**Background**

A regional prosthetics service fits people who have lost the index and middle fingers and the end of the thumb of the left hand, but keep the ring and little fingers. They return to manual work and need to grip, carry and pinch. The service wants a body-powered partial-hand prosthesis: two fingers and a thumb end, worn on the hand and worked without battery or motor. It owns the devices and pays for their repair.

**Goals**

- Each finger stays closed under load without effort from the wearer. It holds from 15° to 70° of knuckle bend, at positions no more than 12° apart.
- Each finger closes by at least 80° at the knuckle, until its tip meets the palm.
- A light touch opens a finger. An empty finger can also be released without the other hand.
- The thumb follows the wearer's stump through at least 45° of bend and 15° to each side. The clinic can set its tip by at least 10° either way.
- A finger can be exchanged with hand tools, leaving the socket as it is.

**Constraints**

- About 100 a year, each made to a cast of the wearer's hand. The reference hand is about 90 mm across the knuckles, with a wrist of 63 by 43 mm and a thumb stump 23 mm thick.
- Load: 950 N on one finger in a closed hook grasp, with the handle 20 mm from the knuckle axis, for occasional lifts; 60 N on the thumb pad in a pinch.
- Life: 250,000 closings in everyday use.
- Finger length 60 to 85 mm from the knuckle axis, width 20 mm at most.
- Mass 350 g at most, without the hand.
- Sweat, rain and workshop dust; soft surfaces against the skin.
- The ring and little fingers stay free.
- A premium product: strength and repair count for more than first cost.

**Design reasoning**

**What the hand has to carry**

The hook grasp governs the fingers: 950 N × 20 mm = 19 N·m at a knuckle that must fit a 20 mm wide finger. The pinch governs the thumb. Opening forces are tiny beside these, so holding and moving need separate mechanisms.

**Fingers that hold by themselves**

1. *Three coupled joints.* A straight finger closed by 90° would stand square off the palm. Each finger is therefore two crossed four-bar linkages in series. The main link is 38 mm between joints, the middle link 17.3 mm, and the tip reaches 73 mm from the knuckle. As the knuckle turns 91.5°, the next joints follow by about 67° and 47°, which brings the tip to the palm.

2. *Teeth, not friction.* A friction disc of 6 mm mean radius would need 19 N·m / (0.15 × 0.006 m) = 21,000 N of clamping. A toothed wheel on the knuckle pin would take the room of the return spring. The first linkage already has a link that slides through the main link as the finger bends. I put the teeth on its back, and a pawl in the main link holds them. The nine locks run from 12.8° to 74.5°, with steps of 10° at most.

3. *Three teeth in mesh.* I estimate 4,100 N along the pawl in the first lock and 3,000 N in the last. Shared evenly by three teeth 5.4 mm wide on a 0.9 mm step, the first gives 4,100 / 3 / (5.4 × 0.9) = 280 MPa of root shear; one tooth would see 840 MPa. Rack link and pawl are 420 stainless, hardened to 52 HRC. Their teeth are wire-cut after hardening, because sharing needs an even step. The 2.5 mm pawl pin carries 4,100 / (2 × 4.9) = 420 MPa in double shear.

4. *A pawl with two rests.* A ball plunger presses on a peaked cam, so the pawl is either in or out. The peak lies 13° from rest, while clicking over a tooth lifts the pawl about 8°, so it does not hang on a crest. The wearer presses a paddle, or closes the finger fully, where a screw in the rack link lifts the pawl past its peak. Horns on the middle link tip it back as the finger opens.

5. *A light return spring.* The coil of 0.8 mm wire has a rate of 193,000 × 0.8⁴ / (64 × 8.6 × 8.25) = 17 N·mm per radian. Wound up by 90° at assembly, it gives 27 N·mm open and 55 N·mm closed, under 1 N at the fingertip.

6. *Aluminium where there is no sliding tooth.* Base, main link, middle link and tip link are 7075-T6, milled and anodised. Pins are hardened stainless, pressed into one link and running oiled in the other.

**Getting 950 N into a hand-shaped shell**

7. *Hook and two screws.* In the hook grasp the load pulls the palm side of the base off its seat. Screws at the back alone would have almost no lever against this. A hook on the palm side takes about 950 × 30 / 16 = 1,800 N through a 2 mm pin, and two M2.5 screws close the back. Removing these two screws frees a finger.

8. *Metal on both sides of the frame.* A hardened knuckle plate lies outside and a stainless nut plate inside, drawn together by four M2 screws over aluminium spacers 4.2 mm long. The screws keep their preload without squeezing resin. Two keys under the plate, together with the spacers, pass the finger's moment into the frame. Thin wings on the nut plate, potted in epoxy, spread the pull.

9. *A printed frame.* Every frame differs, and each needs exact seats for plates, keys and nuts. A carbon laminate would be stronger, but needs lay-up on each cast and seats cut afterwards. I print the frame in resin: a 2 mm shell that grows into a thick cap over the missing knuckles, with a palm ridge up to 4 mm high beside the ring finger. This is the design's largest compromise.

10. *Silicone inside.* The liner is 1.5 mm thick, with five flanged nuts moulded in. Polyester cloth in its back carries the pull of four of them towards the wrist band.

**A thumb driven by its stump**

11. *Ring and crossed links.* A rigid thumb end would follow the stump but not curl. Here a ring with a 24 mm bore takes the 23 mm stump, and two crossed links turn the tip as the ring moves. The hinge travels 27° + 28° = 55°. Its anchor swings 20° each way on a wrist plate, until a peg meets its window.

12. *Steel links.* They lie side by side, so a pinch also bends them sideways. I estimate up to 930 MPa with the thumb wide open, which rules out 7075 at a yield of 503 MPa. Anchor, links and tip carrier are 420 stainless. The ring is PA6 with a 3 mm wall, tough enough to flex.

13. *A toothed tip setting.* Radial teeth 15° apart hold the tip's angle, and one M3 screw clamps them. Slackened, the tip lifts out and turns by one tooth.

**Making a hundred sets a year**

- Milled from bar: bases, finger links except the coupler, pawls, knuckle plates, swivel seat, and the thumb's anchor, links, tip carrier and ring. The quantity does not repay forging or casting tools.
- Resin-printed: frame, middle covers, fingertips, wrist plate, knuckle pad and thumb tip.
- Moulded in silicone: liner, pads and the thumb's knuckle cushion. The palm facing is moulded NBR. Liner and facing follow each cast, so their tools serve one wearer.
- Turned: spacers, sleeves, liner nuts, swivel washer, clamp screw, headed thumb pins and the fingers' 2 mm pins.
- Laser-cut and bent: nut plates and wings.
- Cut and drilled: couplers. Formed from wire: return springs and strap loop. Cut and sewn: straps. Cut and shaped: the liner's cloth.
- Bought: dowels, ball plungers, screws, washers, square nut, epoxy.
- There are no cables, hoses or electrical parts.

**Assembly and service**

1. Weld the wings to the nut plates, set them in the frame and pot them. Glue in the spacers, then glue and screw on the knuckle plates. Bond on the palm facing.
2. Push in the liner and screw it fast.
3. Pin the middle link to the main link and add coupler and tip link. Pass the rack link through, then fit pawl and plunger.
4. Put spring and sleeve in the base and pin it to the finger. Slide on the cover with its pads, and add the fingertip.
5. Hook each finger to its plate. Close it, so that the paddle clears the driver, and fit the two base screws.
6. Build the thumb on its wrist plate, then thread and sew the straps.
7. Set the release screws and oil pins and cams. In service, exchange whole fingers and repair them on the bench.

**Check against the brief**

- Holding steps: met, first lock at 12.8°, last at 74.5°, 10° apart at most.
- Knuckle travel: met, 91.5°, tip on palm.
- Light release, also without the other hand: provided by paddle and full closing; feel to be tested.
- Thumb: met, 55° of bend, 20° each way, tip setting 15° each way.
- Exchange of a finger: met, two screws and a hook.
- Finger size: met, 73 mm long and about 18 mm wide.
- Mass: estimated at 250 to 290 g as drawn, which leaves 60 g for the changes named below; to be weighed.
- 950 N in the hook grasp: missed as drawn. I estimate 39 MPa in the frame against a strength of about 45 MPa. That is little margin for one lift and none for repeated ones, so each frame needs a proof load before this rating is given. Before release, carbon laminate over the printed palm and cap must take the bending, sized for repeated lifts; it costs hand work on each frame. The liner's grip on the arm probably bears well under 950 N. Before release, straps from the frame must carry the pull past the liner to a cuff at the wrist, which the wider hand keeps from sliding off; their fixing to the frame has to be worked out and their hold tested on the arm, and they cost some wrist movement. Most of the hook's 1,800 N hangs on the two M2 screws beside it: up to 1,800 / (2 × 2.07) = 430 MPa, against a yield of 450 MPa in A4-70. They must grow to M2.5.
- 60 N pinch: missed as an everyday load, though below yield by estimate. With the thumb wide open, its pins and ring link exceed their fatigue limit, and the nylon ring comes close to its yield, so as drawn a full pinch is only an occasional load, which is less than the brief asks. Before release, pins, ring link and ring must be thickened until they bear it repeatedly, at the cost of room beside the stump.
- 250,000 closings: to be tested. Main and middle links rub aluminium on aluminium, with only anodising and oil between them. If these wear through, plastic shims must part the links.
- Sweat, rain and dust: stainless, anodised and plastic parts, but no seals; rain and dust to be tested. Sweat is missed as drawn: hardened 420 pits in it, so rack links, pawls, knuckle plates, pins and thumb parts need a more resistant grade, such as X30CrMoN15-1, before release.
- Soft surfaces: silicone lies under the hand, the wrist plate and the thumb's knuckle; missed at the ring, which is bare nylon. Before release it needs a silicone lining, with bore and outside both wider by twice the lining's thickness, and a side link bowed further out to clear the ring.
- Ring and little fingers: met, the frame and liner are open there.
- Volume: the processes suit 100 a year. Cost: not costed.

None of the changes needed before release is in the model yet: it still has the printed frame without laminate, the M2 plate screws, the hardened parts in 420, the narrower teeth, the thinner tunnel edge and base ear, the light return spring and stiff plunger, the thinner thumb pins, ring link and ring, and the side link as it was, and it lacks the ring's lining and the straps from the frame to a wrist cuff.

Other weak spots remain. Tooth sharing depends on a step held to about 0.005 mm, and the faces bed in at the first full load. In the first lock one tooth's root then comes close to yield, as does an edge of the main link's tunnel. The base may take a slight set beside its ear if fully loaded near the open position. Wider teeth and more metal at tunnel and ear must bring all three clear of yield before release, within the finger's 20 mm. The light presses in aluminium depend on retaining compound, whose hold in oil and sweat has to be tested. A dry cam can stop the spring from resetting the pawl, and the finger then needs a nudge; until it gets one, it doesn't hold. A stronger return spring or a softer plunger must cure this.

design.py (build123d, millimetres) builds the pieces and their assembly, and ends with product, the parts list, where each made piece names the folder of its shop programs. Its other words: bodies: what moves as one, the first standing still; joins: how the copies of a body hold; joints: a tree, each at 0 in the pose drawn; after: joints that move first; holds_by: the pair that keeps a setting, or hand, or load; stops: copies that meet at the end of a range; loops: pins that close a linkage; followers: pushed along until they touch; springs: their two ends; order: each copy with the way it comes from, and how far; show: about six seconds of the product at work; stands: false if it is held, hung or bolted down; comes_out: pulls right out; in_place: wound, tied or threaded where it sits; carries: the load of its use; yearly: how many are made in a year; spec: the ratings, loads, sizes and flows of such a product; turn: leaves its place by turning; drives: what moves each axis; tools: tool points with their payload. Part 1 of 3:

FILE: design.py
"""Body-powered partial-hand prosthesis: two ratchet fingers and a ring-driven thumb on a lined socket."""

import functools
import math

from build123d import *


def polar(centre, radius, angle):
    return (centre[0] + radius * math.cos(math.radians(angle)), centre[1] + radius * math.sin(math.radians(angle)))


def heading(a, b):
    return math.degrees(math.atan2(b[1] - a[1], b[0] - a[0]))


def turned(point, centre, angle):
    return polar(centre, math.dist(centre, point), heading(centre, point) + angle)


def beside(origin, angle, along, across):
    """The point so far along and to the left of a line that leaves origin at that angle."""
    return polar(polar(origin, along, angle), across, angle + 90)


def left_of(point, origin, angle):
    """How far a point lies to the left of a line that leaves origin at that angle."""
    return math.dist(origin, point) * math.sin(math.radians(heading(origin, point) - angle))


# ---- Places. Hand: x toward the thumb, y up the arm, z out of the palm. Digits: x outward, y to the back, z across.
HAND = Pos(0, 0, 107.5) * Rot(40, 0, 0)
DIGIT = Plane((0, 0, 0), (0, -1, 0), (1, 0, 0)).location
KNUCKLES = [Pos(26, -135, -4.5) * Rot(-29, -5, -2) * DIGIT, Pos(1.1, -139.2, -2.5) * Rot(-29, 2, -5) * DIGIT]
THUMB = Pos(44.5, -27, 25) * Rot(-20, -38, -67)
WRIST = Pos(-2, 6, -11) * Rot(0, 0, -7) * Rot(90, 0, 0)

# ---- Fits
PIN, SMALL_HOLE = 2.5, 2  # ISO 8734 dowels; the small pins are ground to suit the smallest reamer
PRESS, TIGHT, RUN = -0.01, -0.02, 0.03  # thin aluminium eyes take the light press, with retaining compound that also seals their bare bores; steel the tight one
SMALL_PIN, COUPLER_EYE = SMALL_HOLE - PRESS, SMALL_HOLE + 0.05
HARD_EYE = PIN + 0.1  # eyes that are hardened after drilling
SIDE_PLAY = 0.1
LEAD_IN = 0.2
EDGE, SMALL_EDGE = 0.5, 0.3
M2, M2_5, M3, M4 = 2, 2.5, 3, 4
PITCH = {M2: 0.4, M2_5: 0.45, M3: 0.5, M4: 0.7}
CLEAR = {M2: 2.2, M2_5: 2.7, M3: 3.2}  # ISO 273 fine
SUNK = {M2: 4.5, M2_5: 5.6}  # ISO 10642 heads

# ---- Finger pivots, with the finger open. A1-A2 is the rack link, B1-B3 the main link, B2-D the coupler, T the end joint.
B1, A1, B3, B2, PAWL_PIN, HOOK_PIN = (0, 0), (-2.5, -7.5), (38, 0), (37.7, -5.6), (15.4, 5.6), (-8, -10.9)
LEAN = -20
MIDDLE_A2, MIDDLE_T, MIDDLE_SCREW, TIP_D = (-10.5, 0.3), (17.3, 0.2), (-6.8, 0.2), (-6.7, 4.1)
A2, T = beside(B3, LEAN, *MIDDLE_A2), beside(B3, LEAN, *MIDDLE_T)
D = beside(T, LEAN, *TIP_D)
MIDDLE, TIP = Pos(*B3) * Rot(0, 0, LEAN), Pos(*T) * Rot(0, 0, LEAN)
FLEXION = 91.5  # each finger closes until its tip meets the palm
FORK_W, BASE_W, LINK_W, NECK_W, COUPLER_W = 16, 12, 10, 5.4, 2
SLOT_W = NECK_W + 2 * SIDE_PLAY
EYE_R, SMALL_EYE_R = 2.6, 1.9
BASE_STEP = (-5.8, -4.4)  # y between which the base widens
MIDDLE_WEB = 0.2  # y of the underside of the middle link's web

# ---- Knuckle plate, the frame's wall under it, and the anchor inside: all on one arc, with a straight tab at each end
ARC, ARC_R, PALM_END, BACK_END, TAB = (-21, 2), 16, -60, 55, 8.2
PLATE_W, PLATE_T, PLATE_CORNER = 12.4, 1.8, 3
SEAT_R = ARC_R - PLATE_T
MOUNT_AT, MOUNT_PITCH = 5, 5.5
KEYS, KEY_W, KEY_H, KEY_ROOT = (-7, 0.5), 1.6, 2.6, 0.8  # ribs under the plate, from the arc's centre; they are bedded in the frame and take the finger's moment
SPACER_D = 4  # round each mount screw, so that plate and anchor are drawn up on metal
HOOK_R, HOOK_BACK, HOOK_MOUTH = 2.9, 0.8, 2.1
EAR_ANGLE, EAR_R, EAR_HALF, EAR_PITCH = 22, 19.3, 3.3, 5.2
PAD_R, PAD_HALF = 17.1, 2.2  # tapped boss under the base's ear
ANCHOR_R, ANCHOR_T, ANCHOR_W = 10, 2, 12  # 4.2 of frame lies between plate and anchor
RESIN_HOLES, RESIN_SLOT = [(angle, side * 2.8) for angle in (-40, -3, 34) for side in (-1, 1)], (4, 3)  # angle and z; length and width
WING_T, WING_L, WING_W, WING_ROOT, WING_SPREAD, WING_BEND_R = 0.3, 12, 4.8, 3.3, 19, 1.5
WING_BENDS = (15, -50)  # palm and back wings, bent to the middle of the frame's wall
BED_WAY, BED_ROOM, BED_W = 210, 0.5, (13, 19.2)  # the way that an anchor's bed opens, the resin round the wings, widths at anchor and wings

# ---- Ratchet, detent and return spring
FIRST_LOCK = 12.8  # knuckle angle; each further lock is one tooth on. With the open finger, ten positions
LOCK_LIFTS = (3.5, 4.9, 5.2, 5.1, 4.7, 4.2, 3.5, 2.9, 2.4)  # in each lock the pawl stands so many degrees off its rest, and so stays home as the eyes take up their play and the links spread
LOCK_SINKS = (2.4, 2.1, 2, 1.9, 1.9, 1.9, 1.9, 2.1, 2.6)  # a hook load then turns its nose back so many degrees; the rack's teeth are set out for that pose, so that all three of the pawl's bear
NOSE, NOSE_RAMP, NOSE_H, NOSE_ROOT = (23.95, 4.6), 2.6, 1.8, (17, 9.1)  # tip of the pawl's rear tooth, the slope behind it, the face of its front tooth, and where the nose's back starts
PAWL_TEETH, TOOTH_STEP, TOOTH_RISE, ROOT_ROOM = 3, 0.9, 0.42, 0.05  # in mesh at once; from one to the next, square to their faces and along them; the rack's last gullets are each so much deeper
TOOTH_FACE, TOOTH_ANGLE, TOOTH_R = 95, 66, 0.2  # the faces are undercut to their path: a load holds the pawl in, yet a thumb frees it. Roots and crests are rounded alike
PAWL_TIPS = [beside(NOSE, TOOTH_FACE - 90, k * TOOTH_STEP, k * TOOTH_RISE) for k in range(PAWL_TEETH)]
RACK_BELLY = [(3.2, -8, 10), (13, -6.3, 20), (17.4, -4.6, 6)]
RACK_BACK = [(25.8, 5.5, 3.1), (23.5, 5.5), (15.6, 1, 2), (14.2, -0.1, 3.1), (12, -0.5, 3), (1.2, -5.3, 3.1)]
HUMP_R, SLOPE, LUG_T, LUG_END, LUG_GAP = 3, -37, 1.2, 10.8, 7
RELEASE, CAM_PEAK, CAM_R, CAM_TIP_R, CAM_FLANK, CAM_DWELL = 16.5, 13, 5, 0.3, 38, 7  # the peak lies so far past the teeth's lift that friction cannot hold the pawl on a crest
PLUNGER_ANGLE, PLUNGER_FACE, PLUNGER_L, BALL_D, BALL_STROKE = 174, 5.2, 9, 2.5, 0.8  # pressed in 0.15 at rest and 0.6 on the cam's peak; cam and ball are oiled
BALL_R = ((CAM_R - CAM_TIP_R) * math.cos(math.radians(CAM_FLANK)) + CAM_TIP_R + BALL_D / 2) / math.cos(math.radians(CAM_FLANK - CAM_PEAK))
TOWER_X, TOWER_TOP, TOWER_W, ROOF, ROOF_X = (4.5, 8.6), 9.6, 6, 3.5, 3.5
TRIP_X, TRIP_TOP, TRIP_L = 12.7, 0.85, 6  # this screw is set to lift the pawl past its cam's peak just before the tip meets the palm
SPRING_WIRE, SPRING_R, SPRING_PITCH, SPRING_TURNS, SPRING_LEGS, SPRING_PRELOAD = 0.8, 4.3, 0.84, 8.25, (4, 7), 90
SPRING_SEAT, SPRING_POCKET, LEG_GROOVE = SPRING_R + SPRING_WIRE / 2, (5.3, 7.8), (2.8, 5)  # the pocket's half height and width; z of the groove's walls
SPRING_WEB = (-4.9, -2)  # y of the base's web
SLEEVE_D, SLEEVE_L, SLEEVE_BORE, SLEEVE_MOUTH = 7.2, 7.6, 2.6, 0.8

# ---- Middle cover (from B3) and fingertip (from T), along the leaning segments
COVER_SIDE = [(-14, 0, 2), (-8.5, -3.2, 10), (0.5, -6.9, 3), (13.05, -4.85, 0.5), (MIDDLE_T, -6.1), (13.2, 5.6, 1), (10.6, 7.7, 4), (-6.4, 7.7, 6)]
COVER_SECTION = [(-7.2, 7.2, 1.5), (0, 8.8, 14), (7.8, 6.6, 4.4)]
GRIP_SIDE = [(-4.3, -2.2, 1), (1.2, -5.8, 1), (10.6, -4.6, 0.8), (9.6, 3.2, 1), (-2.4, 2.9, 1)]
GRIP_FLOOR, GRIP_PROUD, GRIP_GROOVES = 6.6, 0.6, (-1.1, 1.7, 4.5, 7.3)
PALM_PAD = Pos(10.3, -5.2) * Rot(0, 0, 7.4) * Rot(90, 0, 0)
PALM_PAD_SIZE, PALM_CORNERS, PALM_RIM = (4.3, 8.4), (2.6, 1), 0.6
PAD_KEY, GRIP_KEYS, PALM_KEYS = (2.4, 3.6, 0.7), [(-1.2, 0.4), (3.4, -1.4), (7.6, 0.4)], (-2.1, 2.1)  # neck, head and head's height of the pads' studs, and their places
TUNNEL_HALF, TUNNEL_FLOOR = LINK_W / 2 + 0.15, -3.5
COVER_SEAT, COVER_SCREW_L, COVER_DISH = 7.3, 4, (-7.2, 1.3)  # each screw ends 0.5 inside its cheek
COVER_LAND, COVER_EDGE = 4.6, 0.4  # the land inside, which the screw clamps to the cheek
TIP_ROWS = [(-6, -4.6, 7.2, 7.4, 2.9), (-1, -5.2, 7.2, 7.8, 2.8), (4, -6.1, 6.8, 8.4, 2.6), (9, -7.1, 5.6, 8.5, 2.4), (13, -7.3, 4.1, 7.7, 2.3),
            (16, -6.1, 2.6, 6.1, 2.2), (18, -4.2, 1.4, 4.1, 2.1), (19, -2.2, 0.2, 1.8, 2)]
STUB_L, STUB_H, TIP_KEEL = 10.5, 5.2, -3.9
TIP_EDGE, SEAM_GROOVE = 0.6, (0.5, 0.3)  # the groove's width and depth
TIP_SEAM = [(-9, -0.6), (0.5, -0.6, 8), (6, 1.1, 10), (14, -0.6, 20), (25, -0.6)]
TIP_GROOVES, GROOVE_W, GROOVE_DEPTH = [(2.4, -2.2), (5, -1.3), (7.6, -1.2), (10.2, -1.6), (12.8, -2), (15.4, -2.2)], 1.1, 0.4
GLUE = 0.05

# ---- Thumb, as it stands: P1-P3 is the ring link, P2-P4 the side link
P1, P2, P3, P4, TIP_SCREW = (0, 0), (3, 6), (52, -16.7), (50.5, -22.7), (62, -21.5)
THUMB_OPEN, THUMB_SHUT, SWING, TIP_SETTING = 27, 28, 20, 15  # ranges
THUMB_BORE, THUMB_PIN = 3, 3.015  # bores and pins are ground, for this press
THUMB_EYE, THUMB_PIN_L, END_PIN_L, THUMB_PIN_HEAD = 2.7, 8, 12, (3.7, 0.8)  # the hinge takes a long pin, like the two at the links' ends
PIN_SEAT, PIN_END_PLAY = (THUMB_PIN_HEAD[0] + 0.1, THUMB_PIN_HEAD[1]), 0.05
SHELF_X, SHELF_Y, HEEL_T = (-7, -4.4), -0.4, 1.6  # open, the ring link's heel lies flat on this shelf of the anchor
CHIN_R, CHIN_ANGLE, CHIN_Z, ARCH_Z = (4.3, 6.8), -6, 0, 1.2  # shut, the arch's underside lies flat on the anchor's chin
RING_LINK_ROOT, RING_LINK_END, SIDE_LINK_ROOT, SIDE_LINK_END = (3.5, 8), (1, 6), (-8.5, -5), (-15.8, -8.8)  # z of each eye's faces; the end eyes are long, so that the carrier does not cock
SWIVEL_X, ANCHOR_Y, SWIVEL_D, WASHER_T = -32, (1, 3.3), 13.8, 1.6
WINDOW_W, WINDOW_X, SWIVEL_BORE = 5.5, (SWIVEL_X + 4.1, -9.4), 6
PEG_L, PEG_ROOM = 6, 6.5  # a peg in the window's wide end limits the swing
SEAT_X, SEAT_W, SEAT_T, SEAT_FLANGE = (-4.4, 8.3), 5, 3.8, (8.4, 1.4)  # steel T-nut in the wrist plate for screw and peg
WASHER_EDGE, SPIGOT = 0.8, (SWIVEL_BORE - 0.1, ANCHOR_Y[1] - ANCHOR_Y[0] + 2 * SIDE_PLAY)
PEG_R = (PEG_ROOM - PIN) / 2 / math.sin(math.radians(SWING))
RING_AT, RING_D, RING_BORE, RING_W = (36, -18.4), 30, 24, 8
RING_FOOT_W, RING_HEEL, RING_EDGE, RING_BLEND, SHIM_SLOT = 11, (26, 28.8, -7.1), 0.7, 4, (-11.2, -9.3, 1.5)
RING_NUT, NUT_ROOF, NUT_SLOT = (5.5, 1.8), -3.9, (7.1, 1.9, 0.75)  # a square nut is slid into the foot from behind
RING_SCREW_X, RING_SCREW_L, RING_SLOT, BAR_HALF = 31, 6, (23.5, 33.5), 1.7
KNUCKLE_SCREW_X, KNUCKLE_X, KNUCKLE_HALF, KNUCKLE_T, CUSHION_T = -5.6, (-10, 3), 10.5, 2.2, 2.2
KNUCKLE_FLAT, KNUCKLE_DROOP, KNUCKLE_EDGE = 7.4, 14, 0.8
TONGUE_R, TONGUE_Z, TOOTH_ANGLES, TOOTH_DEPTH = 3.8, (-5, -1), range(0, 180, 15), 0.45
TIP_LIFT = TOOTH_DEPTH + 0.1  # with its screw slackened the tip lifts out of the teeth and turns by one of them
THUMB_TIP = Pos(*TIP_SCREW, sum(TONGUE_Z) / 2)
THUMB_TIP_ROWS = [(-5.5, -5.4, 6, 5, 2.7), (0, -7.6, 8.4, 8.8, 2.6), (7, -8.6, 9.2, 10.6, 2.5), (14, -8.8, 8.9, 11, 2.3), (20.5, -8.4, 7.5, 10.2, 2.2),
                  (25.6, -6.6, 4.8, 7.6, 2.1), (28.2, -4.4, 2.2, 4.4, 2), (29.1, -2.5, 0.1, 1.8, 2)]
THUMB_SEAM, THUMB_PAD_PROUD, THUMB_KEEL, CLAMP_SEAT, CLAMP_HEAD, CLAMP_L = -2.6, 0.5, -5, 8, (7.8, 2), 10
CLAMP_SLOT, CLAMP_EDGE, CLAMP_THREAD = (1, 0.9), 0.4, 6
THUMB_WALL, THUMB_HOLLOW, DRAIN_D = 1.4, (6, 24), 3  # the tip is hollow between these x, and drains under its pad

# ---- Wrist: an oval of four arcs. x toward the thumb, y out of the palm side, z toward the hand
WRIST_SIDE_X, WRIST_SIDE_R, WRIST_FACE_R = 13, 20, 43
WRIST_FACE_Y = math.sqrt((WRIST_FACE_R - WRIST_SIDE_R) ** 2 - WRIST_SIDE_X ** 2)
RADIAL, ULNAR, PALMAR = (WRIST_SIDE_X, 0), (-WRIST_SIDE_X, 0), (0, -WRIST_FACE_Y)
WRIST_BACK_R = 40
DORSAL = (0, WRIST_FACE_Y + WRIST_BACK_R - WRIST_FACE_R)
STRAP_W, STRAP_T, STRAP_LAYER, STRAP_Z = 16, 1, 1.1, 2
PLATE_PAD_T, WRIST_PLATE_T, WRIST_PLATE_ENDS, WRIST_PLATE_HALF = 2.6, 2.4, (-22, 64), 10.4
PLATE_ARC, PLATE_PAD_R, PLATE_PAD_ENDS = (11, 0), 22, (-28, 76)
WRIST_PLATE_R = PLATE_PAD_R + PLATE_PAD_T + STRAP_T + WRIST_PLATE_T / 2
PEDESTAL, PEDESTAL_X = (15, 12.4, 4), 0.8  # under the swivel
STRAP_BAR, STRAP_EAR_R = (2, 20), 2.6
LAP_AT, LAP_SLOPE, LAP_L, TAPE_CORNER = (1, 28.6), -4.7, 15.5, 5
TAB_SEWN, TAB_END = (170, 226), 268  # angles round the wrist between which the hook tab is sewn on, and where it ends
LOOP_WIRE, LOOP_SPAN, LOOP_ANGLE = 2.2, 7, 99
LOOP = polar(PALMAR, WRIST_FACE_R + STRAP_T + LOOP_WIRE / 2 + 0.1, LOOP_ANGLE)

# ---- Socket. Each row is a section of the liner's outside: y, its slant along x, and ten points (x, z) from the
# little finger's edge over the palm to the thumb's edge, then over the back
HAND_ROWS = [
    (8, 0, [(-35, -11), (-29, 3), (-12, 12), (8, 12), (25, 3), (31, -11), (25, -25), (8, -34), (-12, -34), (-29, -25)]),
    (-1, 0, [(-36, -11), (-30, 3), (-13, 12), (7, 12), (24, 3), (30, -11), (24, -25), (7, -34), (-13, -34), (-30, -25)]),
    (-12, 0, [(-38, -11), (-32, 3), (-14, 12), (7, 12.5), (23, 3.5), (29, -10), (23, -25), (6, -34), (-14, -34), (-31, -25)]),
    (-26, 0, [(-42, -10), (-34, 4), (-14, 13), (10, 17), (31, 12), (39, -6), (29, -24), (8, -34), (-15, -33), (-34, -24)]),
    (-41, 0, [(-46, -10), (-37, 4), (-15, 12), (12, 19), (35, 16), (44, -3), (35, -24), (11, -33), (-16, -32), (-38, -23)]),
    (-58, 0, [(-49, -9), (-41, 4), (-17, 10), (11, 14), (35, 11), (44, -6), (36, -25), (12, -33), (-17, -31), (-41, -21)]),
    (-76, 0, [(-51, -8), (-43, 5), (-18, 7), (9, 5), (33, 2), (42, -12), (35, -28), (12, -32), (-17, -29), (-43, -20)]),
    (-92, 0, [(-52, -7), (-44, 5), (-20, 3), (8, -3), (33, -5), (42, -16), (35, -30), (12, -31), (-18, -28), (-44, -19)]),
    (-106, 0, [(-49, -7), (-42, 3), (-20, 1), (8, -5.5), (33, -8), (43, -17), (35, -31), (12, -30), (-18, -26), (-42, -17)]),
    (-120, 0.08, [(-22, -12), (-18, -4), (-6, -4), (12, -7), (32, -8.5), (41, -17), (34, -30), (13, -29), (-6, -26), (-18, -20)]),
    (-128, 0.14, [(-8, -14), (-5, -9), (5, -9), (17, -11), (31, -11), (37, -17), (33, -26), (17, -25), (5, -24), (-5, -21)]),
    (-130.5, 0.14, [(-3, -15), (0, -12), (8, -13), (18, -14), (29, -14), (33, -17), (29, -21), (18, -20), (8, -19), (0, -18)]),
]
STUMP_END = [  # the liner's last rows lie well inside the frame's, which is solid round the anchors and thick in the palm beside the ring finger
    (-92, 0, [(-52, -7), (-44, 5), (-21, 1), (6, -4.5), (33, -5), (42, -16), (35, -30.5), (12, -32), (-18, -28.5), (-44, -19)]),
    (-103, 0.06, [(-49, -7), (-42, 3), (-21, -2), (6, -8.5), (33, -8.5), (43, -17), (35, -31), (12, -31), (-18, -27.5), (-42, -17)]),
    (-113, 0.14, [(-26, -13), (-21, -6), (-6, -9.5), (14, -12), (32, -10.5), (41, -18), (34, -29.5), (13, -29), (-6, -27.5), (-20, -21)]),
    (-119, 0.16, [(-13, -18), (-9, -13), (4, -13.5), (17, -14), (31, -13.5), (37.5, -19.5), (33, -26), (17, -26), (4, -25.5), (-9, -23)]),
    (-121, 0.16, [(-5, -19), (-2, -16), (8, -16.5), (18, -17), (28, -17), (32, -20), (28, -23), (18, -23), (8, -22.5), (-2, -22)]),
]
LINER_WALL = 1.5
CLOTH, CLOTH_SIZE, CLOTH_T, CLOTH_COVER = Pos(4, -53, -16) * Rot(0, 0, 7), (49, 115), 0.5, 0.5  # the cloth in the liner's back, and the silicone over it
FRAME_GAP, FRAME_WALL, FACING = 0.05, 2, 1
CAP_EXTRA, CAP_Y, CAP_X = 3.6, (-77, -97), (-28, -8)  # the frame thickens over the anchors
RIDGE_H, RIDGE_X, RIDGE_Y = 4, (-32, -10, 7), (-56, -100, -120)  # stiffens the palm beside the ring finger, where the hook load bends it: height; foot, crest and foot
BACK_RELIEF = [(-72, -50), (0, -50), (0, 0), (-25.5, 0), (-25.5, -14, 8), (-72, -14, 12)]  # y, z: here the frame leaves the back of the hand free
TRIM = Rot(8, 14, 0)  # trim lines are drawn square to this, and run through palm and back
FRAME_RIM = [(62, -86), (43, -86.5), (20, -84), (6, -80.5), (-2, -74), (-10, -61), (-16, -46), (-22, -33.5), (-28.5, -27), (-35, -26), (-42, -30), (-52, -42), (-62, -58)]
FRAME_MOUTH = [(-62, -101), (-51, -93), (-38, -88.5), (-23, -91.5), (-13, -100), (-11, -112), (-11.5, -125), (-11.5, -145)]
LINER_MOUTH = [(-62, -103), (-51, -99.5), (-37, -96.5), (-23, -99.5), (-14, -108), (-11.6, -120), (-11.6, -132), (-11.6, -145)]
FACING_EDGE = [(-20, -114), (-11, -112, 5), (0, -108, 8), (12, -114.5, 2), (15.5, -107, 2), (31, -106.5, 4), (36, -120, 3), (52, -125)]
FACING_DEPTH = Pos(0, 0, -12) * Rot(0, 3, 0)  # the facing ends at this plane
THUMB_HOLE = Pos(20, -55, 0) * Rot(15, 35, 0)
THUMB_HOLE_RIM = [(10.5, 29.5), (-1.5, 28), (-12, 23), (-19.5, 9), (-19, -3.5), (-14, -14.5), (-5, -20), (5, -20.5), (16, -17), (25, -6), (27, 9), (22, 24)]
BACK_SPOTS = [(-10, -87, -30), (5, -89, -31), (20, -91, -32), (-3, -102, -30)]
FASTENERS = [((-37.5, -44.5, 4.5), 5), *[(near, 6) for near in BACK_SPOTS]]  # place and length of the frame's screws
FRAME_WASHER, WASHER_ROOM = 0.5, 7.4
LINER_NUT, NUT_HOLES, NUT_TOP, NUT_COVER = (14, 0.6, 6, 2.6), (6, 2.5, 4.9), -0.3, 0.8  # flange, its thickness, barrel, length; count, size and radius of the holes


def course(*stations, closed=True):
    """Lines and arcs through stations: (x, y) a corner, (x, y, r) a rounded one, ((x, y), r) a circle that is passed on its right (r < 0: left)."""
    rings = [(s[0], s[1], 0) if isinstance(s[0], tuple) else (s[:2], 0, s[2] if len(s) > 2 else 0) for s in stations]
    pairs = list(zip(rings, rings[1:] + rings[:closed]))
    ways = [heading(a, b) + math.degrees(math.asin((ra - rb) / math.dist(a, b))) for (a, ra, _), (b, rb, _) in pairs]
    bends = []
    for k, (centre, radius, corner) in enumerate(rings):
        come, go = ways[k - 1 if k or closed else 0], ways[min(k, len(ways) - 1)]
        turn = (go - come) % 360 - 360 * (radius < 0) if radius else (go - come + 180) % 360 - 180
        if corner:
            radius = math.copysign(corner, turn)
            centre = polar(centre, radius / math.cos(math.radians(turn / 2)), come + turn / 2 + 90)
        bends.append([polar(centre, radius, come - 90 + turn * part) for part in (0, 0.5, 1)])
    edges = []
    for bend, after in zip(bends, bends[1:] + bends[:closed]):
        if math.dist(bend[0], bend[2]) > 1e-6:
            edges.append(Edge.make_three_point_arc(*bend))
        edges.append(Edge.make_line(bend[2], after[0]))
    return edges


def outline(*stations):
    """The face inside a closed course that runs anticlockwise."""
    return Face(Wire(course(*stations)))


def both_sides(*stations):
    """The face between a row of corners above the x axis and their mirror images."""
    return outline(*[(x, -y, *r) for x, y, *r in stations], *stations[::-1])


def band(edges, thickness):
    """The face of a strip of that thickness about an open course."""
    sides = []
    for off in (thickness / 2, -thickness / 2):
        spots = [[e @ t + (e % t).cross(Vector(0, 0, 1)) * off for t in (0, 0.5, 1)] for e in edges]
        sides.append([Edge.make_line(p[0], p[2]) if e.geom_type == GeomType.LINE else Edge.make_three_point_arc(*p) for e, p in zip(edges, spots)])
    ends = [Edge.make_line(sides[0][k] @ t, sides[1][k] @ t) for k, t in ((0, 0), (-1, 1))]
    return Face(Wire(sides[0] + sides[1] + ends))


def slab(face, z0, z1, mode=Mode.ADD):
    """Extrudes a side view from z0 to z1."""
    return extrude(Pos(0, 0, z0) * face, z1 - z0, dir=(0, 0, 1), mode=mode)


def across(face, width, mode=Mode.ADD):
    """Extrudes a side view evenly to both sides."""
    return slab(face, -width / 2, width / 2, mode)


def plan(face, y0=-50, y1=50, mode=Mode.INTERSECT):
    """Extrudes a plan view (x, z) from y0 to y1."""
    return extrude(Plane.XZ.offset(-y0) * face, y1 - y0, dir=(0, 1, 0), mode=mode)


def lengthwise(face, x0=-50, x1=50, mode=Mode.INTERSECT):
    """Extrudes a cross-section (y, z) from x0 to x1."""
    return extrude(Plane.YZ.offset(x0) * face, x1 - x0, dir=(1, 0, 0), mode=mode)


def disc(centre, radius):
    return Pos(*centre) * Face(Wire.make_circle(radius))


def oblong(a, b, width):
    return outline((a, width / 2), (b, width / 2))


def facing(point, angle, z=0):
    """A place in a side view whose z axis points along that angle."""
    return Plane((*point, z), (0, 0, 1), (*polar((0, 0), 1, angle), 0)).location


def bore(place, diameter, depth, above=0):
    """Cuts a hole down a place's z axis."""
    extrude(place * Pos(0, 0, above) * disc((0, 0), diameter / 2), -depth - above, mode=Mode.SUBTRACT)


def countersink(place, diameter, hole):
    with Locations(place):
        Cone(hole / 2, diameter / 2, (diameter - hole) / 2, align=(Align.CENTER, Align.CENTER, Align.MAX), mode=Mode.SUBTRACT)


def pin_hole(centre, diameter, mouth=None):
    """Cuts a reamed hole across a link, with a lead-in at z = mouth."""
    across(disc(centre, diameter / 2), 40, Mode.SUBTRACT)
    if mouth is not None:
        countersink(Pos(*centre, mouth), diameter + 2 * LEAD_IN, diameter)


def rim_of(faces):
    edges = [e for f in faces for e in f.edges()]
    return ShapeList(e for e in edges if edges.count(e) == 1)


def flank_edges(part):
    """The edges where a link's flanks meet the faces of its side view."""
    return rim_of(f for f in part.faces() if abs(f.normal_at().Z) > 0.01)


def ring_through(points):
    return Wire([Edge.make_spline(points, periodic=True, parameters=list(range(len(points) + 1)))])


def bulb(rows, inset=0):
    """A smooth solid along x through rows (x, y0, y1, half width, fullness), smaller all round by inset."""
    rings = []
    for x, y0, y1, half, full in rows:
        turns = [math.radians(22.5 * k) for k in range(16)]
        reach = [(abs(math.cos(t)) ** full + abs(math.sin(t)) ** full) ** (-1 / full) for t in turns]
        rings.append(ring_through([Vector(x, (y0 + y1) / 2 + ((y1 - y0) / 2 - inset) * r * math.cos(t), (half - inset) * r * math.sin(t)) for t, r in zip(turns, reach)]))
    return Solid.make_loft(rings)


def hand_rows(short):
    return HAND_ROWS[:-len(STUMP_END)] + STUMP_END if short else HAND_ROWS


@functools.cache
def hand_surface(short):
    rings = [ring_through([Vector(x, y + slant * x, z) for x, z in points[7:] + points[:7]]) for y, slant, points in hand_rows(short)]
    return Solid.make_loft(rings).faces().sort_by(SortBy.AREA)[-1]


@functools.cache
def hand_form(offset, cap=0, past=0):
    """The liner's outside grown by offset; with a cap, of full length, so much thicker over the knuckles, and with the palm's ridge. It runs past the wrist end by past."""
    def ease(value, span):
        t = min(max((value - span[0]) / (span[1] - span[0]), 0), 1)
        return t * t * (3 - 2 * t)

    def ridge(p, n):
        humps = [ease(value, (foot, crest)) for value, (start, crest, end) in ((p.X, RIDGE_X), (p.Y, RIDGE_Y)) for foot in (start, end)]
        return Vector(0, 0, RIDGE_H * math.prod(humps) * max(n.Z, 0) if cap else 0)

    surface, rows = hand_surface(not cap), []
    for v in [k / 28 * (1.6 - 0.6 * k / 28) for k in range(29)]:
        spots = [(surface.position_at(u / 30, v), surface.normal_at(u / 30, v)) for u in range(30)]
        grown = [(p + n * (offset + cap * ease(p.Y, CAP_Y) * ease(p.X, CAP_X)), n) for p, n in spots]
        rows.append([p + ridge(p, n) for p, n in grown])
    y, slant, _ = hand_rows(not cap)[-1]
    rows[0] = [Vector(p.X, HAND_ROWS[0][0] + past, p.Z) for p in rows[0]]
    end = min(y - offset - cap, *[p.Y - slant * p.X for p in rows[-1]])
    rows[-1] = [Vector(p.X, end + slant * p.X, p.Z) for p in rows[-1]]
    return Solid.make_loft([ring_through(row) for row in rows])


# ---- Finger


def on_tab(end, radius, along):
    return beside(ARC, end, radius, math.copysign(along, end))


def saddle(radius, tab=TAB):
    """Stations along the knuckle's arc from the palm tab to the back tab."""
    return [on_tab(PALM_END, radius, tab), (ARC, radius), on_tab(BACK_END, radius, tab)]


def mount_places(radius):
    return [facing(on_tab(end, radius, MOUNT_AT), end, side * MOUNT_PITCH / 2) for end in (PALM_END, BACK_END) for side in (-1, 1)]


def ear_places(radius):
    return [facing(polar(ARC, radius, EAR_ANGLE), EAR_ANGLE, side * EAR_PITCH / 2) for side in (-1, 1)]


def keyed_seat(room=0):
    """The side view of the knuckle plate and its keys, which are larger all round by room."""
    with BuildSketch() as side:
        add(band(course(*saddle(ARC_R - PLATE_T / 2), closed=False), PLATE_T))
        with Locations(*[(ARC[0] + math.sqrt(SEAT_R ** 2 - y ** 2) - KEY_H - room, ARC[1] + y) for y in KEYS]):
            RectangleRounded(KEY_H + 1.2, KEY_W + 2 * room, SMALL_EDGE + room, align=(Align.MIN, Align.CENTER))
        fillet([v for v in side.vertices() if abs(math.dist((v.X, v.Y), ARC) - SEAT_R) < 0.01 and min(abs(v.Y - ARC[1] - y) for y in KEYS) < KEY_W], KEY_ROOT)
    return side.face()


def make_knuckle_plate():
    """Curved plate that is keyed to the frame, with the hook and the tapped boss that take the finger's base."""
    hook_angle, side = heading(ARC, HOOK_PIN), keyed_seat()
    with BuildSketch() as corners:
        with Locations((0, PLATE_CORNER)):
            Rectangle(2 * PLATE_W, 4 * PLATE_CORNER)
        RectangleRounded(PLATE_W, 4 * PLATE_CORNER, PLATE_CORNER, align=(Align.CENTER, Align.MAX), mode=Mode.SUBTRACT)
    with BuildPart() as plate:
        across(side, PLATE_W)
        for end, turn in ((PALM_END, 0), (BACK_END, 180)):
            extrude(facing(on_tab(end, SEAT_R - 0.5, TAB), end) * Rot(0, 0, turn) * corners.sketch, PLATE_T + 1, mode=Mode.SUBTRACT)
        chamfer(rim_of(f for f in plate.faces() if f.normal_at().dot(f.center() - Vector(*ARC)) > SEAT_R), SMALL_EDGE)
        across(outline(polar(ARC, ARC_R - 0.5, hook_angle + 1), beside(HOOK_PIN, hook_angle, 0, -1), beside(HOOK_PIN, hook_angle, HOOK_R, -1) + (0.4,),
                       (beside(HOOK_PIN, hook_angle, 0, HOOK_BACK), HOOK_R), polar(ARC, ARC_R - 0.5, hook_angle + 16)), NECK_W)
        fillet(plate.edges().filter_by(Axis.Z).sort_by_distance((*polar(ARC, ARC_R, hook_angle + 16), 0))[0], KEY_ROOT)
        across(oblong(HOOK_PIN, beside(HOOK_PIN, hook_angle, 0, -4), HOOK_MOUTH), PLATE_W, Mode.SUBTRACT)
        across(outline(*[beside(ARC, EAR_ANGLE, r, t * PAD_HALF) for r, t in ((SEAT_R + 0.5, -1), (PAD_R, -1), (PAD_R, 1), (SEAT_R + 0.5, 1))]), LINK_W)
        for place in mount_places(ARC_R):
            bore(place, CLEAR[M2], PLATE_T + 0.5)
            countersink(place, SUNK[M2], CLEAR[M2])
        for place in ear_places(PAD_R):
            bore(place, M2_5, PAD_R - SEAT_R + 0.5)
    return plate.part


def make_mount_spacer():
    with BuildPart() as spacer:
        slab(disc((0, 0), SPACER_D / 2), 0, SEAT_R - ANCHOR_R)
        chamfer(spacer.edges().filter_by(GeomType.CIRCLE), LEAD_IN)
        pin_hole((0, 0), CLEAR[M2])
    return spacer.part


def make_anchor():
    """Nut plate inside the frame; the adhesive keys into its slots"""
    with BuildPart() as anchor:
        across(band(course(*saddle(ANCHOR_R - ANCHOR_T / 2), closed=False), ANCHOR_T), ANCHOR_W)
        with BuildSketch(*[facing(polar(ARC, ANCHOR_R + 0.5, angle), angle, z) for angle, z in RESIN_HOLES]):
            SlotOverall(*RESIN_SLOT, rotation=90)
        extrude(amount=-ANCHOR_T - 1, mode=Mode.SUBTRACT)
        for place in mount_places(ANCHOR_R):
            bore(place, M2, ANCHOR_T)
    return anchor.part


WING_R = ANCHOR_R - ANCHOR_T - WING_T / 2
WING_KNEE, WING_START = TAB + 1.2, 1.2  # the bend's corner along the tab, and the arms' root beyond it


def wing_pair():
    """Two slotted arms, flat; y runs outward from their root."""
    with BuildSketch() as pair:
        for side in (-1, 1):
            with Locations(Pos(side * WING_ROOT, 0) * Rot(0, 0, -side * WING_SPREAD)):
                RectangleRounded(WING_W, 2 * (WING_L - WING_START), 1.2)
                with Locations((0, (WING_L - WING_START) / 2)), GridLocations(2, 4.9, 2, 2):
                    SlotOverall(4.1, 1.2, rotation=90, mode=Mode.SUBTRACT)
        Rectangle(4 * ANCHOR_W, 2 * WING_L, align=(Align.CENTER, Align.MIN), mode=Mode.INTERSECT)
    return pair.sketch


def wing_lines():
    """Each pair's knee, and the way that it points from there."""
    return [(on_tab(end, WING_R, WING_KNEE), end + math.copysign(90 - bend, end)) for end, bend in zip((PALM_END, BACK_END), WING_BENDS)]


def wing_course():
    (palm, palm_way), (back, back_way) = wing_lines()
    knee = WING_BEND_R + WING_T / 2
    return course(polar(palm, WING_START, palm_way), (*palm, knee), (ARC, WING_R), (*back, knee), polar(back, WING_START, back_way), closed=False)


def make_anchor_wings():
    """Thin cross that is spot-welded under the anchor and spreads its load into the frame"""
    arms = wing_pair()
    with BuildPart() as wings:
        across(band(wing_course(), WING_T), ANCHOR_W)
        for corner, way in wing_lines():
            extrude(facing(polar(corner, WING_START, way), way + 90) * arms, WING_T / 2, both=True)
        for place in mount_places(WING_R + WING_T):
            bore(place, CLEAR[M2_5], 2 * WING_T)
    return wings.part


def make_base():
    """Two cheeks for the knuckle pins, joined by the screwed ear and by the web that the spring bears on."""
    sole, (pocket, pocket_w) = ARC_R + 0.03, SPRING_POCKET
    ear_foot = beside(ARC, EAR_ANGLE, ARC_R - 1, EAR_HALF)
    with BuildPart() as base:
        across(outline((HOOK_PIN, 2.1), (A1, 2.7), (B1, 3.5), (-0.6, 5, 3), beside(ARC, EAR_ANGLE, EAR_R, -2.6), beside(ARC, EAR_ANGLE, EAR_R, EAR_HALF) + (0.6,), ear_foot, (-8.6, -2.5)), BASE_W)
        lengthwise(both_sides((-14, LINK_W / 2), (BASE_STEP[0], LINK_W / 2), (BASE_STEP[1], BASE_W / 2), (14, BASE_W / 2)))
        chamfer([edge for edge in flank_edges(base.part) if not BASE_STEP[0] < edge.center().Y < BASE_STEP[1]], SMALL_EDGE)
        across(disc(ARC, sole), FORK_W, Mode.SUBTRACT)
        lengthwise(both_sides((-14, BASE_W / 2), (12.4, BASE_W / 2, 2.4)))
        across(outline((-12, -14), (6, -14), (6, 0), (-SPRING_SEAT, 0), (-SPRING_SEAT, SPRING_WEB[0]), (-12, SPRING_WEB[0])), SLOT_W, Mode.SUBTRACT)
        lengthwise(both_sides((-pocket, pocket_w / 2, 1.1), (pocket, pocket_w / 2, 1.1)), -SPRING_SEAT, 6, Mode.SUBTRACT)
        lengthwise(both_sides((SPRING_WEB[1], pocket_w / 2, 1.1), (pocket, pocket_w / 2, 1.1)), -12, 0, Mode.SUBTRACT)
        across(outline(*[beside(ARC, EAR_ANGLE, r, t * (PAD_HALF + 0.8)) + (0.8,) for r, t in ((SEAT_R, -1), (PAD_R, -1), (PAD_R, 2), (SEAT_R, 2))]), FORK_W, Mode.SUBTRACT)
        pin_hole(B1, PIN + RUN, BASE_W / 2)
        pin_hole(A1, PIN + PRESS, LINK_W / 2)
        pin_hole(HOOK_PIN, SMALL_HOLE, LINK_W / 2)
        for place in ear_places(EAR_R):
            bore(place, CLEAR[M2_5], EAR_R - PAD_R)
    return base.part


PLUNGER = facing(polar(PAWL_PIN, PLUNGER_FACE, PLUNGER_ANGLE), PLUNGER_ANGLE)
NECK_TAPER = Plane((22.4, -3, 0), (math.sin(math.radians(38)), -math.cos(math.radians(38)), 0), (0, 0, 1)).location
COUPLER_SLOT, COUPLER_RELIEF = (34.3, -2), (39.2, -1.4)  # where each starts, and its floor. The relief keeps the coupler clear when the open finger is pushed back
KNEE_AT, KNEE_R = 9.6, 30
NECK_KNEE, LEDGE = beside(PAWL_PIN, SLOPE, KNEE_AT, HUMP_R), -25  # from the knee a ledge on each flank runs under the middle link's cheeks

NECK_SPINE = [(34.6, -0.1, 2), (*polar(NECK_KNEE, 4.4, LEDGE), 5)]  # stands between those cheeks
NECK_BELLY = (26, -6.6, 30)  # deepened where the rack link's thrust bends the neck most
TUNNEL_LIP, TUNNEL_END = 21.4, (31, 1.9)
PAWL_MOUTH, PAWL_MOUTH_D = Pos(*PAWL_PIN, 5.7), 4  # leads the pawl's pin in on the sloping flank
OIL_HOLE, OIL_HOLE_D, OIL_HOLE_L = facing((28, -6.7), -56), 1.2, 7  # slants back, and so opens in the tunnel where the link is least stressed


def make_main_link():
    """First segment: a fork round the base, a tunnel for rack link and pawl, and a slim neck for the middle joint."""
    with BuildPart() as link:
        across(outline((B1, 3.4), (10.5, 0.1, 24), NECK_BELLY, (B2, 2.3), (B3, 2.7), *NECK_SPINE, (*NECK_KNEE, KNEE_R), (PAWL_PIN, HUMP_R), (6, 6.5, 25)), FORK_W)
        plan(both_sides((-5, FORK_W / 2), (8, FORK_W / 2, 3), (15.4, LINK_W / 2, 12), (45, LINK_W / 2)))
        for side in (-1, 1):
            wedge = outline((-1.5, side * (LINK_W / 2 + 1)), (-1.5, side * LINK_W / 2), (0, side * LINK_W / 2, 3), (5, side * NECK_W / 2, 3), (30, side * NECK_W / 2), (30, side * (LINK_W / 2 + 1)))
            extrude(NECK_TAPER * (Plane.XZ * wedge), 30, both=True, mode=Mode.SUBTRACT)
        chamfer(flank_edges(link.part), EDGE)
        for side in (-1, 1):
            slab(outline(*[beside(NECK_KNEE, LEDGE, *corner) for corner in ((3.3, 0), (14, 0), (14, 8), (3.3, 8))]), *sorted((side * NECK_W / 2, side * LINK_W)), Mode.SUBTRACT)
        across(outline((TOWER_X[0], ROOF), (TOWER_X[1], ROOF), (TOWER_X[1], TOWER_TOP), (TOWER_X[0], TOWER_TOP)), TOWER_W)
        gap = BASE_W / 2 + SIDE_PLAY
        plan(both_sides((-6, gap), (ROOF_X, gap, 1.1)), mode=Mode.SUBTRACT)
        plan(both_sides((-6, gap), (8.2, gap, 2), (15.8, SLOT_W / 2)), -20, ROOF, Mode.SUBTRACT)
        plan(oblong((0, sum(LEG_GROOVE) / 2), (SPRING_LEGS[1], sum(LEG_GROOVE) / 2), LEG_GROOVE[1] - LEG_GROOVE[0]), 0, SPRING_SEAT, Mode.SUBTRACT)
        across(outline((TOWER_X[1], -9.3), TUNNEL_END, (TUNNEL_END[0], 12), (TOWER_X[1], 12)), SLOT_W, Mode.SUBTRACT)
        plan(both_sides((TOWER_X[1], SLOT_W / 2), (TUNNEL_LIP, SLOT_W / 2, 1.1)), mode=Mode.SUBTRACT)
        for start, floor in (COUPLER_SLOT, COUPLER_RELIEF):
            plan(both_sides((start, COUPLER_W / 2 + SIDE_PLAY, 0.8), (45, COUPLER_W / 2 + SIDE_PLAY)), -20, floor, Mode.SUBTRACT)
        pin_hole(B1, PIN + PRESS, FORK_W / 2)
        pin_hole(PAWL_PIN, PIN + PRESS)
        bore(PAWL_MOUTH, PAWL_MOUTH_D, 0, 2)
        countersink(PAWL_MOUTH, PAWL_MOUTH_D, PIN + PRESS)
        pin_hole(B3, PIN + RUN, NECK_W / 2)
        pin_hole(B2, SMALL_HOLE, NECK_W / 2)
        bore(PLUNGER, M4, -1.2, PLUNGER_L)
        bore(OIL_HOLE, OIL_HOLE_D, OIL_HOLE_L, 2)
    return link.part


def on_rack(point, flexion):
    """Where a point of the main link lies on the rack link when the knuckle is bent so far."""
    pivot = turned(A1, B1, flexion)
    rack, crank, span = math.dist(A1, A2), math.dist(B3, A2), math.dist(pivot, B3)
    way = heading(pivot, B3) + math.degrees(math.acos((rack ** 2 + span ** 2 - crank ** 2) / (2 * rack * span)))
    return polar(A1, math.dist(pivot, point), heading(pivot, point) - way + heading(A1, A2))


def gullet(flexion, k):
    """The root that the pawl's front tooth needs on the rack link, and the way of its face, with the pawl standing as in lock k."""
    tip = turned(PAWL_TIPS[-1], PAWL_PIN, LOCK_LIFTS[k])
    root, top = [on_rack(point, flexion) for point in (tip, polar(tip, 1, TOOTH_FACE + LOCK_LIFTS[k] - LOCK_SINKS[k]))]
    return root, heading(root, top)


def lock_angles():
    """The knuckle's angle in each lock: it closes until the pawl stands one step behind the face that it last held."""
    locks = [FIRST_LOCK]
    for k in range(1, len(LOCK_LIFTS)):
        lock, held = locks[-1], gullet(locks[-1], k - 1)
        while abs(short := TOOTH_STEP - left_of(gullet(lock, k)[0], *held)) > 1e-6:
            lock += math.degrees(short / math.dist(A1, B1))
        locks.append(lock)
    return locks


LOCKS = lock_angles()


def rack_gaps():
    """Corners of what is cut from the rack link's back to leave its teeth. Behind the last lock's gullet lie those for the pawl's other teeth."""
    gullets = [gullet(lock, k) for k, lock in enumerate(LOCKS)]
    last, face = gullets[-1]
    gullets += [(beside(last, face + 90, k * TOOTH_STEP, k * (TOOTH_RISE + ROOT_ROOM)), face) for k in range(1, PAWL_TEETH)]
    backs = [(root, face + TOOTH_ANGLE + max(LOCK_SINKS)) for root, face in gullets]
    corners = [polar(gullets[0][0], 1.7, gullets[0][1]), (*gullets[0][0], TOOTH_R)]
    for (root, face), back in zip(gullets[1:], backs):
        height = left_of(root, *back) / math.sin(math.radians(back[1] - face))
        corners += [(*polar(root, height, face), TOOTH_R), (*root, TOOTH_R)]
    return [polar(backs[-1][0], 1.6, backs[-1][1]), *corners[::-1]]


def pawl_teeth():
    """Corners of the pawl's teeth, from the rear one's tip to the top of the front one's face."""
    height = TOOTH_RISE + TOOTH_STEP / math.tan(math.radians(TOOTH_ANGLE))
    corners = [(*corner, TOOTH_R) for tip in PAWL_TIPS for corner in (tip, polar(tip, height, TOOTH_FACE))]
    return [*corners[:-1], polar(PAWL_TIPS[-1], NOSE_H, TOOTH_FACE)]


TRIP = facing((TRIP_X, TRIP_TOP - TRIP_L), -90)


def rack_blank():
    """The rack link before its teeth are cut."""
    with BuildPart() as blank:
        across(outline((A1, EYE_R), *RACK_BELLY, (A2, EYE_R), *RACK_BACK), NECK_W)
        chamfer(flank_edges(blank.part), SMALL_EDGE)
        pin_hole(A1, HARD_EYE, NECK_W / 2)
        pin_hole(A2, HARD_EYE, NECK_W / 2)
        bore(TRIP, M2, TRIP_L, 2)
    return blank.part


def make_rack_link():
    """Crosses the main link from the base to the middle link, and carries the ratchet's teeth."""
    blank = rack_blank()
    with BuildPart() as rack:
        add(blank)
        across(outline(*rack_gaps()), LINK_W, Mode.SUBTRACT)
    return rack.part


def make_pawl():
    """Rocker with the paddle behind, the peaked cam under it, and the toothed nose between two lugs in front"""
    peak = PLUNGER_ANGLE - CAM_PEAK
    tip = polar(PAWL_PIN, CAM_R - CAM_TIP_R, peak)
    rests = [turned((x, TOWER_TOP + 0.02), PAWL_PIN, -RELEASE) for x in (TOWER_X[1] - 1.2, TOWER_X[1] + 0.5)]
    lug = lambda along, up: beside(PAWL_PIN, SLOPE, along, HUMP_R + 0.02 + up)
    toe = [lug(KNEE_AT - KNEE_R * math.tan(math.radians(LEDGE - SLOPE) / 2), 0) + (6,), lug(LUG_END, 0.34) + (0.3,)]
    back = [lug(LUG_END, LUG_T) + (0.4,), lug(1.5, LUG_T) + (20,), (9.7, 13.4, 20), ((-0.2, 15.8), 0.6)]
    arch = polar(NOSE, NOSE_RAMP, TOOTH_FACE + TOOTH_ANGLE)
    with BuildPart() as pawl:
        across(outline((PAWL_PIN, 2.5), (19, arch[1], 3.2), arch, *pawl_teeth(), NOSE_ROOT, (9.7, 12.9), (6, 13.7), rests[0], rests[1] + (1.1,),
                       beside(tip, peak - CAM_DWELL, CAM_TIP_R, -2.4) + (1.1,), (tip, CAM_TIP_R), beside(tip, peak + CAM_FLANK, CAM_TIP_R, 1) + (1,)), NECK_W)
        across(outline(*back, (9.4, 12.2, 20), lug(1.3, 0.2) + (10,), *toe), LINK_W)
        plan(both_sides((-1, 3.4, 1), (4, 4.8, 6), (9.2, 4.2, 1), (10.2, 1.4, 1.1), (12.4, 1.4, 1.1), (13.8, NECK_W / 2), (17, NECK_W / 2, 4), (22, 4.8, 4), (28, 4.8)))
        across(outline((20.5, 0), (30, 0), (30, NOSE[1]), NOSE, arch, (20.5, arch[1])), LUG_GAP, Mode.SUBTRACT)
        pin_hole(PAWL_PIN, HARD_EYE, NECK_W / 2)
    return pawl.part


def make_middle_link():
    """Two cheeks, a web and a palm bridge. The horns at its rear end tip the pawl back into mesh."""
    horn = lambda along: tuple((MIDDLE.inverse() * Pos(*beside(PAWL_PIN, SLOPE, along, HUMP_R + LUG_T + 0.04))).position)[:2]
    with BuildPart() as link:
        across(outline(horn(8.6) + (0.25,), horn(12.6) + (3,), (0, -3.2, 20), (MIDDLE_T, 2.8), (7, 4, 10), (MIDDLE_A2, 2.8)), LINK_W)
        plan(both_sides((-20, SLOT_W / 2), (-4.6, SLOT_W / 2, 1)), mode=Mode.SUBTRACT)
        plan(both_sides((-3.1, SLOT_W / 2, 1), (11.2, SLOT_W / 2, 1)), mode=Mode.SUBTRACT)
        plan(both_sides((13.4, SLOT_W / 2, 1), (25, SLOT_W / 2)), mode=Mode.SUBTRACT)
        plan(both_sides((-7, SLOT_W / 2), (0, SLOT_W / 2)), -10, MIDDLE_WEB, Mode.SUBTRACT)
        plan(both_sides((9, SLOT_W / 2), (16, SLOT_W / 2)), -1.4, 10, Mode.SUBTRACT)
        for centre in (MIDDLE_A2, (0, 0), MIDDLE_T):
            pin_hole(centre, PIN + PRESS, LINK_W / 2)
        pin_hole(MIDDLE_SCREW, M2_5)
    return link.part


def make_coupler():
    with BuildPart() as coupler:
        across(oblong(B2, D, 2 * SMALL_EYE_R), COUPLER_W)
        for centre in (B2, D):
            pin_hole(centre, COUPLER_EYE)
    return coupler.part


STUB_END, STUB_THREAD, STUB_HOLE = facing((STUB_L, 0), 0), 5.6, 7


def make_tip_link():
    """Stub for the fingertip, with a slotted lug for the coupler"""
    with BuildPart() as link:
        across(outline((-1.6, -STUB_H / 2, 2.5), (STUB_L, -STUB_H / 2, 0.4), (STUB_L, STUB_H / 2, 0.4), (-0.4, STUB_H / 2, 2), (TIP_D, 2.2)), NECK_W)
        across(outline((-12, -5), (-3.8, -5), (-3.8, 9), (-12, 9)), COUPLER_W + 2 * SIDE_PLAY, Mode.SUBTRACT)
        pin_hole((0, 0), PIN + RUN, NECK_W / 2)
        pin_hole(TIP_D, SMALL_HOLE, NECK_W / 2)
        bore(STUB_END, M2, STUB_THREAD)
        bore(STUB_END, 1.6, STUB_HOLE)
    return link.part


def make_hook_pin():
    return make_dowel(SMALL_PIN, LINK_W)


def make_coupler_pin():
    return make_dowel(SMALL_PIN, NECK_W)


def spring_path():
    """Base leg, left-hand coil, main link's leg. Closing the finger winds it tighter."""
    height = SPRING_PITCH * SPRING_TURNS
    coil = Pos(0, 0, -height / 2) * Rot(0, 0, 180) * Edge.make_helix(SPRING_PITCH, height, SPRING_R, lefthand=True)
    return [Edge.make_line(coil @ 0 - Vector(0, SPRING_LEGS[0]), coil @ 0), coil, Edge.make_line(coil @ 1, coil @ 1 + Vector(SPRING_LEGS[1], 0))]


def make_return_spring():
    """Stress-relieved after coiling."""
    path = Wire(spring_path())
    with BuildPart() as spring:
        with BuildSketch(Plane(path @ 0, z_dir=path % 0)):
            Circle(SPRING_WIRE / 2)
        sweep(path=path)
    return spring.part


def make_spring_sleeve():
    """Fills the coil, and so stands ready for the knuckle pin, which its bore leads in."""
    with BuildPart() as sleeve:
        Cylinder(SLEEVE_D / 2, SLEEVE_L)
        pin_hole((0, 0), SLEEVE_BORE)
        countersink(Pos(0, 0, SLEEVE_L / 2), SLEEVE_BORE + 2 * SLEEVE_MOUTH, SLEEVE_BORE)
    return sleeve.part


def make_plunger_body():
    with BuildPart() as body:
        slab(disc((0, 0), M4 / 2), 0, PLUNGER_L)
        slab(disc((0, 0), BALL_D / 2 + 0.03), 0, BALL_D + 0.2, Mode.SUBTRACT)
        hex_socket(PLUNGER_L, 2, 1.5)
    return body.part


def make_plunger_ball():
    with BuildPart() as ball:
        Sphere(BALL_D / 2)
    return ball.part


def cover_section(proud=0):
    return both_sides(*[(y, half + proud, r) for y, half, r in COVER_SECTION])


def palm_pad_face(rim=0):
    """The palm pad's outline where it lies on the cover, larger all round by rim."""
    (length, width), (rear, front) = PALM_PAD_SIZE, PALM_CORNERS
    return PALM_PAD * both_sides((-length / 2 - rim, width / 2 + rim, rear + rim), (length / 2 + rim, width / 2 + rim, front))


def pad_keys(places, mode):
    """Counterbored holes through the cover's wall, or the studs that button into them. Each place lies on the tunnel's face and looks outward."""
    neck, head, height = PAD_KEY
    rim = [(head / 2 - SMALL_EDGE, 0), (head / 2, SMALL_EDGE)] if mode == Mode.ADD else [(head / 2, 0)]
    for place in places:
        revolve(place * (Plane.XZ * outline((0, 0), *rim, (head / 2, height), (neck / 2, height), (neck / 2, 2), (0, 2))), Axis(place), mode=mode)


def grip_keys(side):
    return [Pos(*point, side * TUNNEL_HALF) * Rot(90 - 90 * side, 0, 0) for point in GRIP_KEYS]


def palm_keys():
    return [facing((PALM_PAD.position.X, TUNNEL_FLOOR), -90, z) for z in PALM_KEYS]


def tunnel():
    return both_sides((TUNNEL_FLOOR, TUNNEL_HALF), (4.3, TUNNEL_HALF), (6.7, 3.1, 1))


def make_middle_cover():
    """Slides over the middle link from the tip's end."""
    with BuildPart() as cover:
        across(outline(*COVER_SIDE), 20)
        lengthwise(cover_section())
        fillet(flank_edges(cover.part), COVER_EDGE)
        extrude(palm_pad_face(PALM_RIM), PALM_RIM, both=True)
        lengthwise(tunnel(), mode=Mode.SUBTRACT)
        plan(both_sides((-20, TUNNEL_HALF), (-7, TUNNEL_HALF), (-3.4, 3.6, 4), (7.6, 3.2, 0.5)), -10, 0, Mode.SUBTRACT)
        plan(both_sides((7.6, 1.5, 1), (9.5, 3.2, 2), (16, 3.2)), 0, 10, Mode.SUBTRACT)
        for side in (-1, 1):
            with Locations(Pos(*MIDDLE_SCREW, side * LINK_W / 2) * Rot(90 - 90 * side, 0, 0)):
                Cone(COVER_LAND / 2, COVER_LAND / 2 + EDGE, LEAD_IN, align=(Align.CENTER, Align.CENTER, Align.MIN))
            slab(outline(*GRIP_SIDE), *sorted((side * GRIP_FLOOR, side * 10)), Mode.SUBTRACT)
            slab(disc(MIDDLE_SCREW, 2.6), *sorted((side * COVER_SEAT, side * 10)), Mode.SUBTRACT)
            countersink(Pos(*COVER_DISH) * Rot(90 - 90 * side, 0, 0) * Pos(0, 0, COVER_SEAT + 1.4), 7.8, 5)
        pin_hole(MIDDLE_SCREW, CLEAR[M2_5])
        extrude(palm_pad_face(), 2, mode=Mode.SUBTRACT)
        pad_keys(grip_keys(1) + grip_keys(-1) + palm_keys(), Mode.SUBTRACT)
    return cover.part


def make_right_grip():
    """Moulded apart and buttoned into the cover. Its pocket takes the drag, and the middle link shuts the studs' heads in."""
    with BuildPart() as grooves:
        for x in GRIP_GROOVES:
            slab(oblong((x, 1.6), (x + 1.9, -3.6), GROOVE_W), GRIP_FLOOR, 12)
        lengthwise(cover_section(GRIP_PROUD - GROOVE_DEPTH), mode=Mode.SUBTRACT)
    with BuildPart() as grip:
        slab(outline(*GRIP_SIDE), GRIP_FLOOR, 12)
        lengthwise(cover_section(GRIP_PROUD))
        fillet(rim_of(f for f in grip.faces() if f.normal_at().Z > 0.5), COVER_EDGE)
        add(grooves.part, mode=Mode.SUBTRACT)
        pad_keys(grip_keys(1), Mode.ADD)
    return grip.part


def make_left_grip():
    right = make_right_grip()
    with BuildPart() as grip:
        mirror(right, Plane.XY)
    return grip.part


def make_palm_pad():
    with BuildPart() as pad:
        extrude(palm_pad_face(), 1.5)
        fillet(pad.faces().sort_by(Axis(PALM_PAD))[-1].edges(), EDGE)
        pad_keys(palm_keys(), Mode.ADD)
    return pad.part


def tip_form():
    """The outside of fingertip and pad, whose rounded rim clears the cover's front."""
    with BuildPart() as form:
        add(bulb(TIP_ROWS))
        across(outline((-9, -9), (-0.2, -9), (0.4, -3.6), (-4.4, -3.4, 1), (-5.9, -0.4, 4), (-3.2, 4.8, 3), (-4.2, 9), (-9, 9)), 30, Mode.SUBTRACT)
        fillet([edge for edge in rim_of(form.faces().filter_by(GeomType.BSPLINE)) if edge.center().X < -3], TIP_EDGE)
    return form.part


def tip_relief():
    """Clears the middle link's cheeks as the tip curls."""
    across(outline((-9, -9), (-0.2, -9), (-0.2, -4.6), ((0, 0), 3.1), (-1.6, 4.1), (-9, 4.4)), LINK_W + 0.4, Mode.SUBTRACT)


def tip_core():
    """The fingertip's keel, which the pad covers."""
    return both_sides((2, 3.9), (16, 3.4, 2.6))


def tip_pad_side():
    return outline((-9, -14), (25, -14), *TIP_SEAM[::-1])
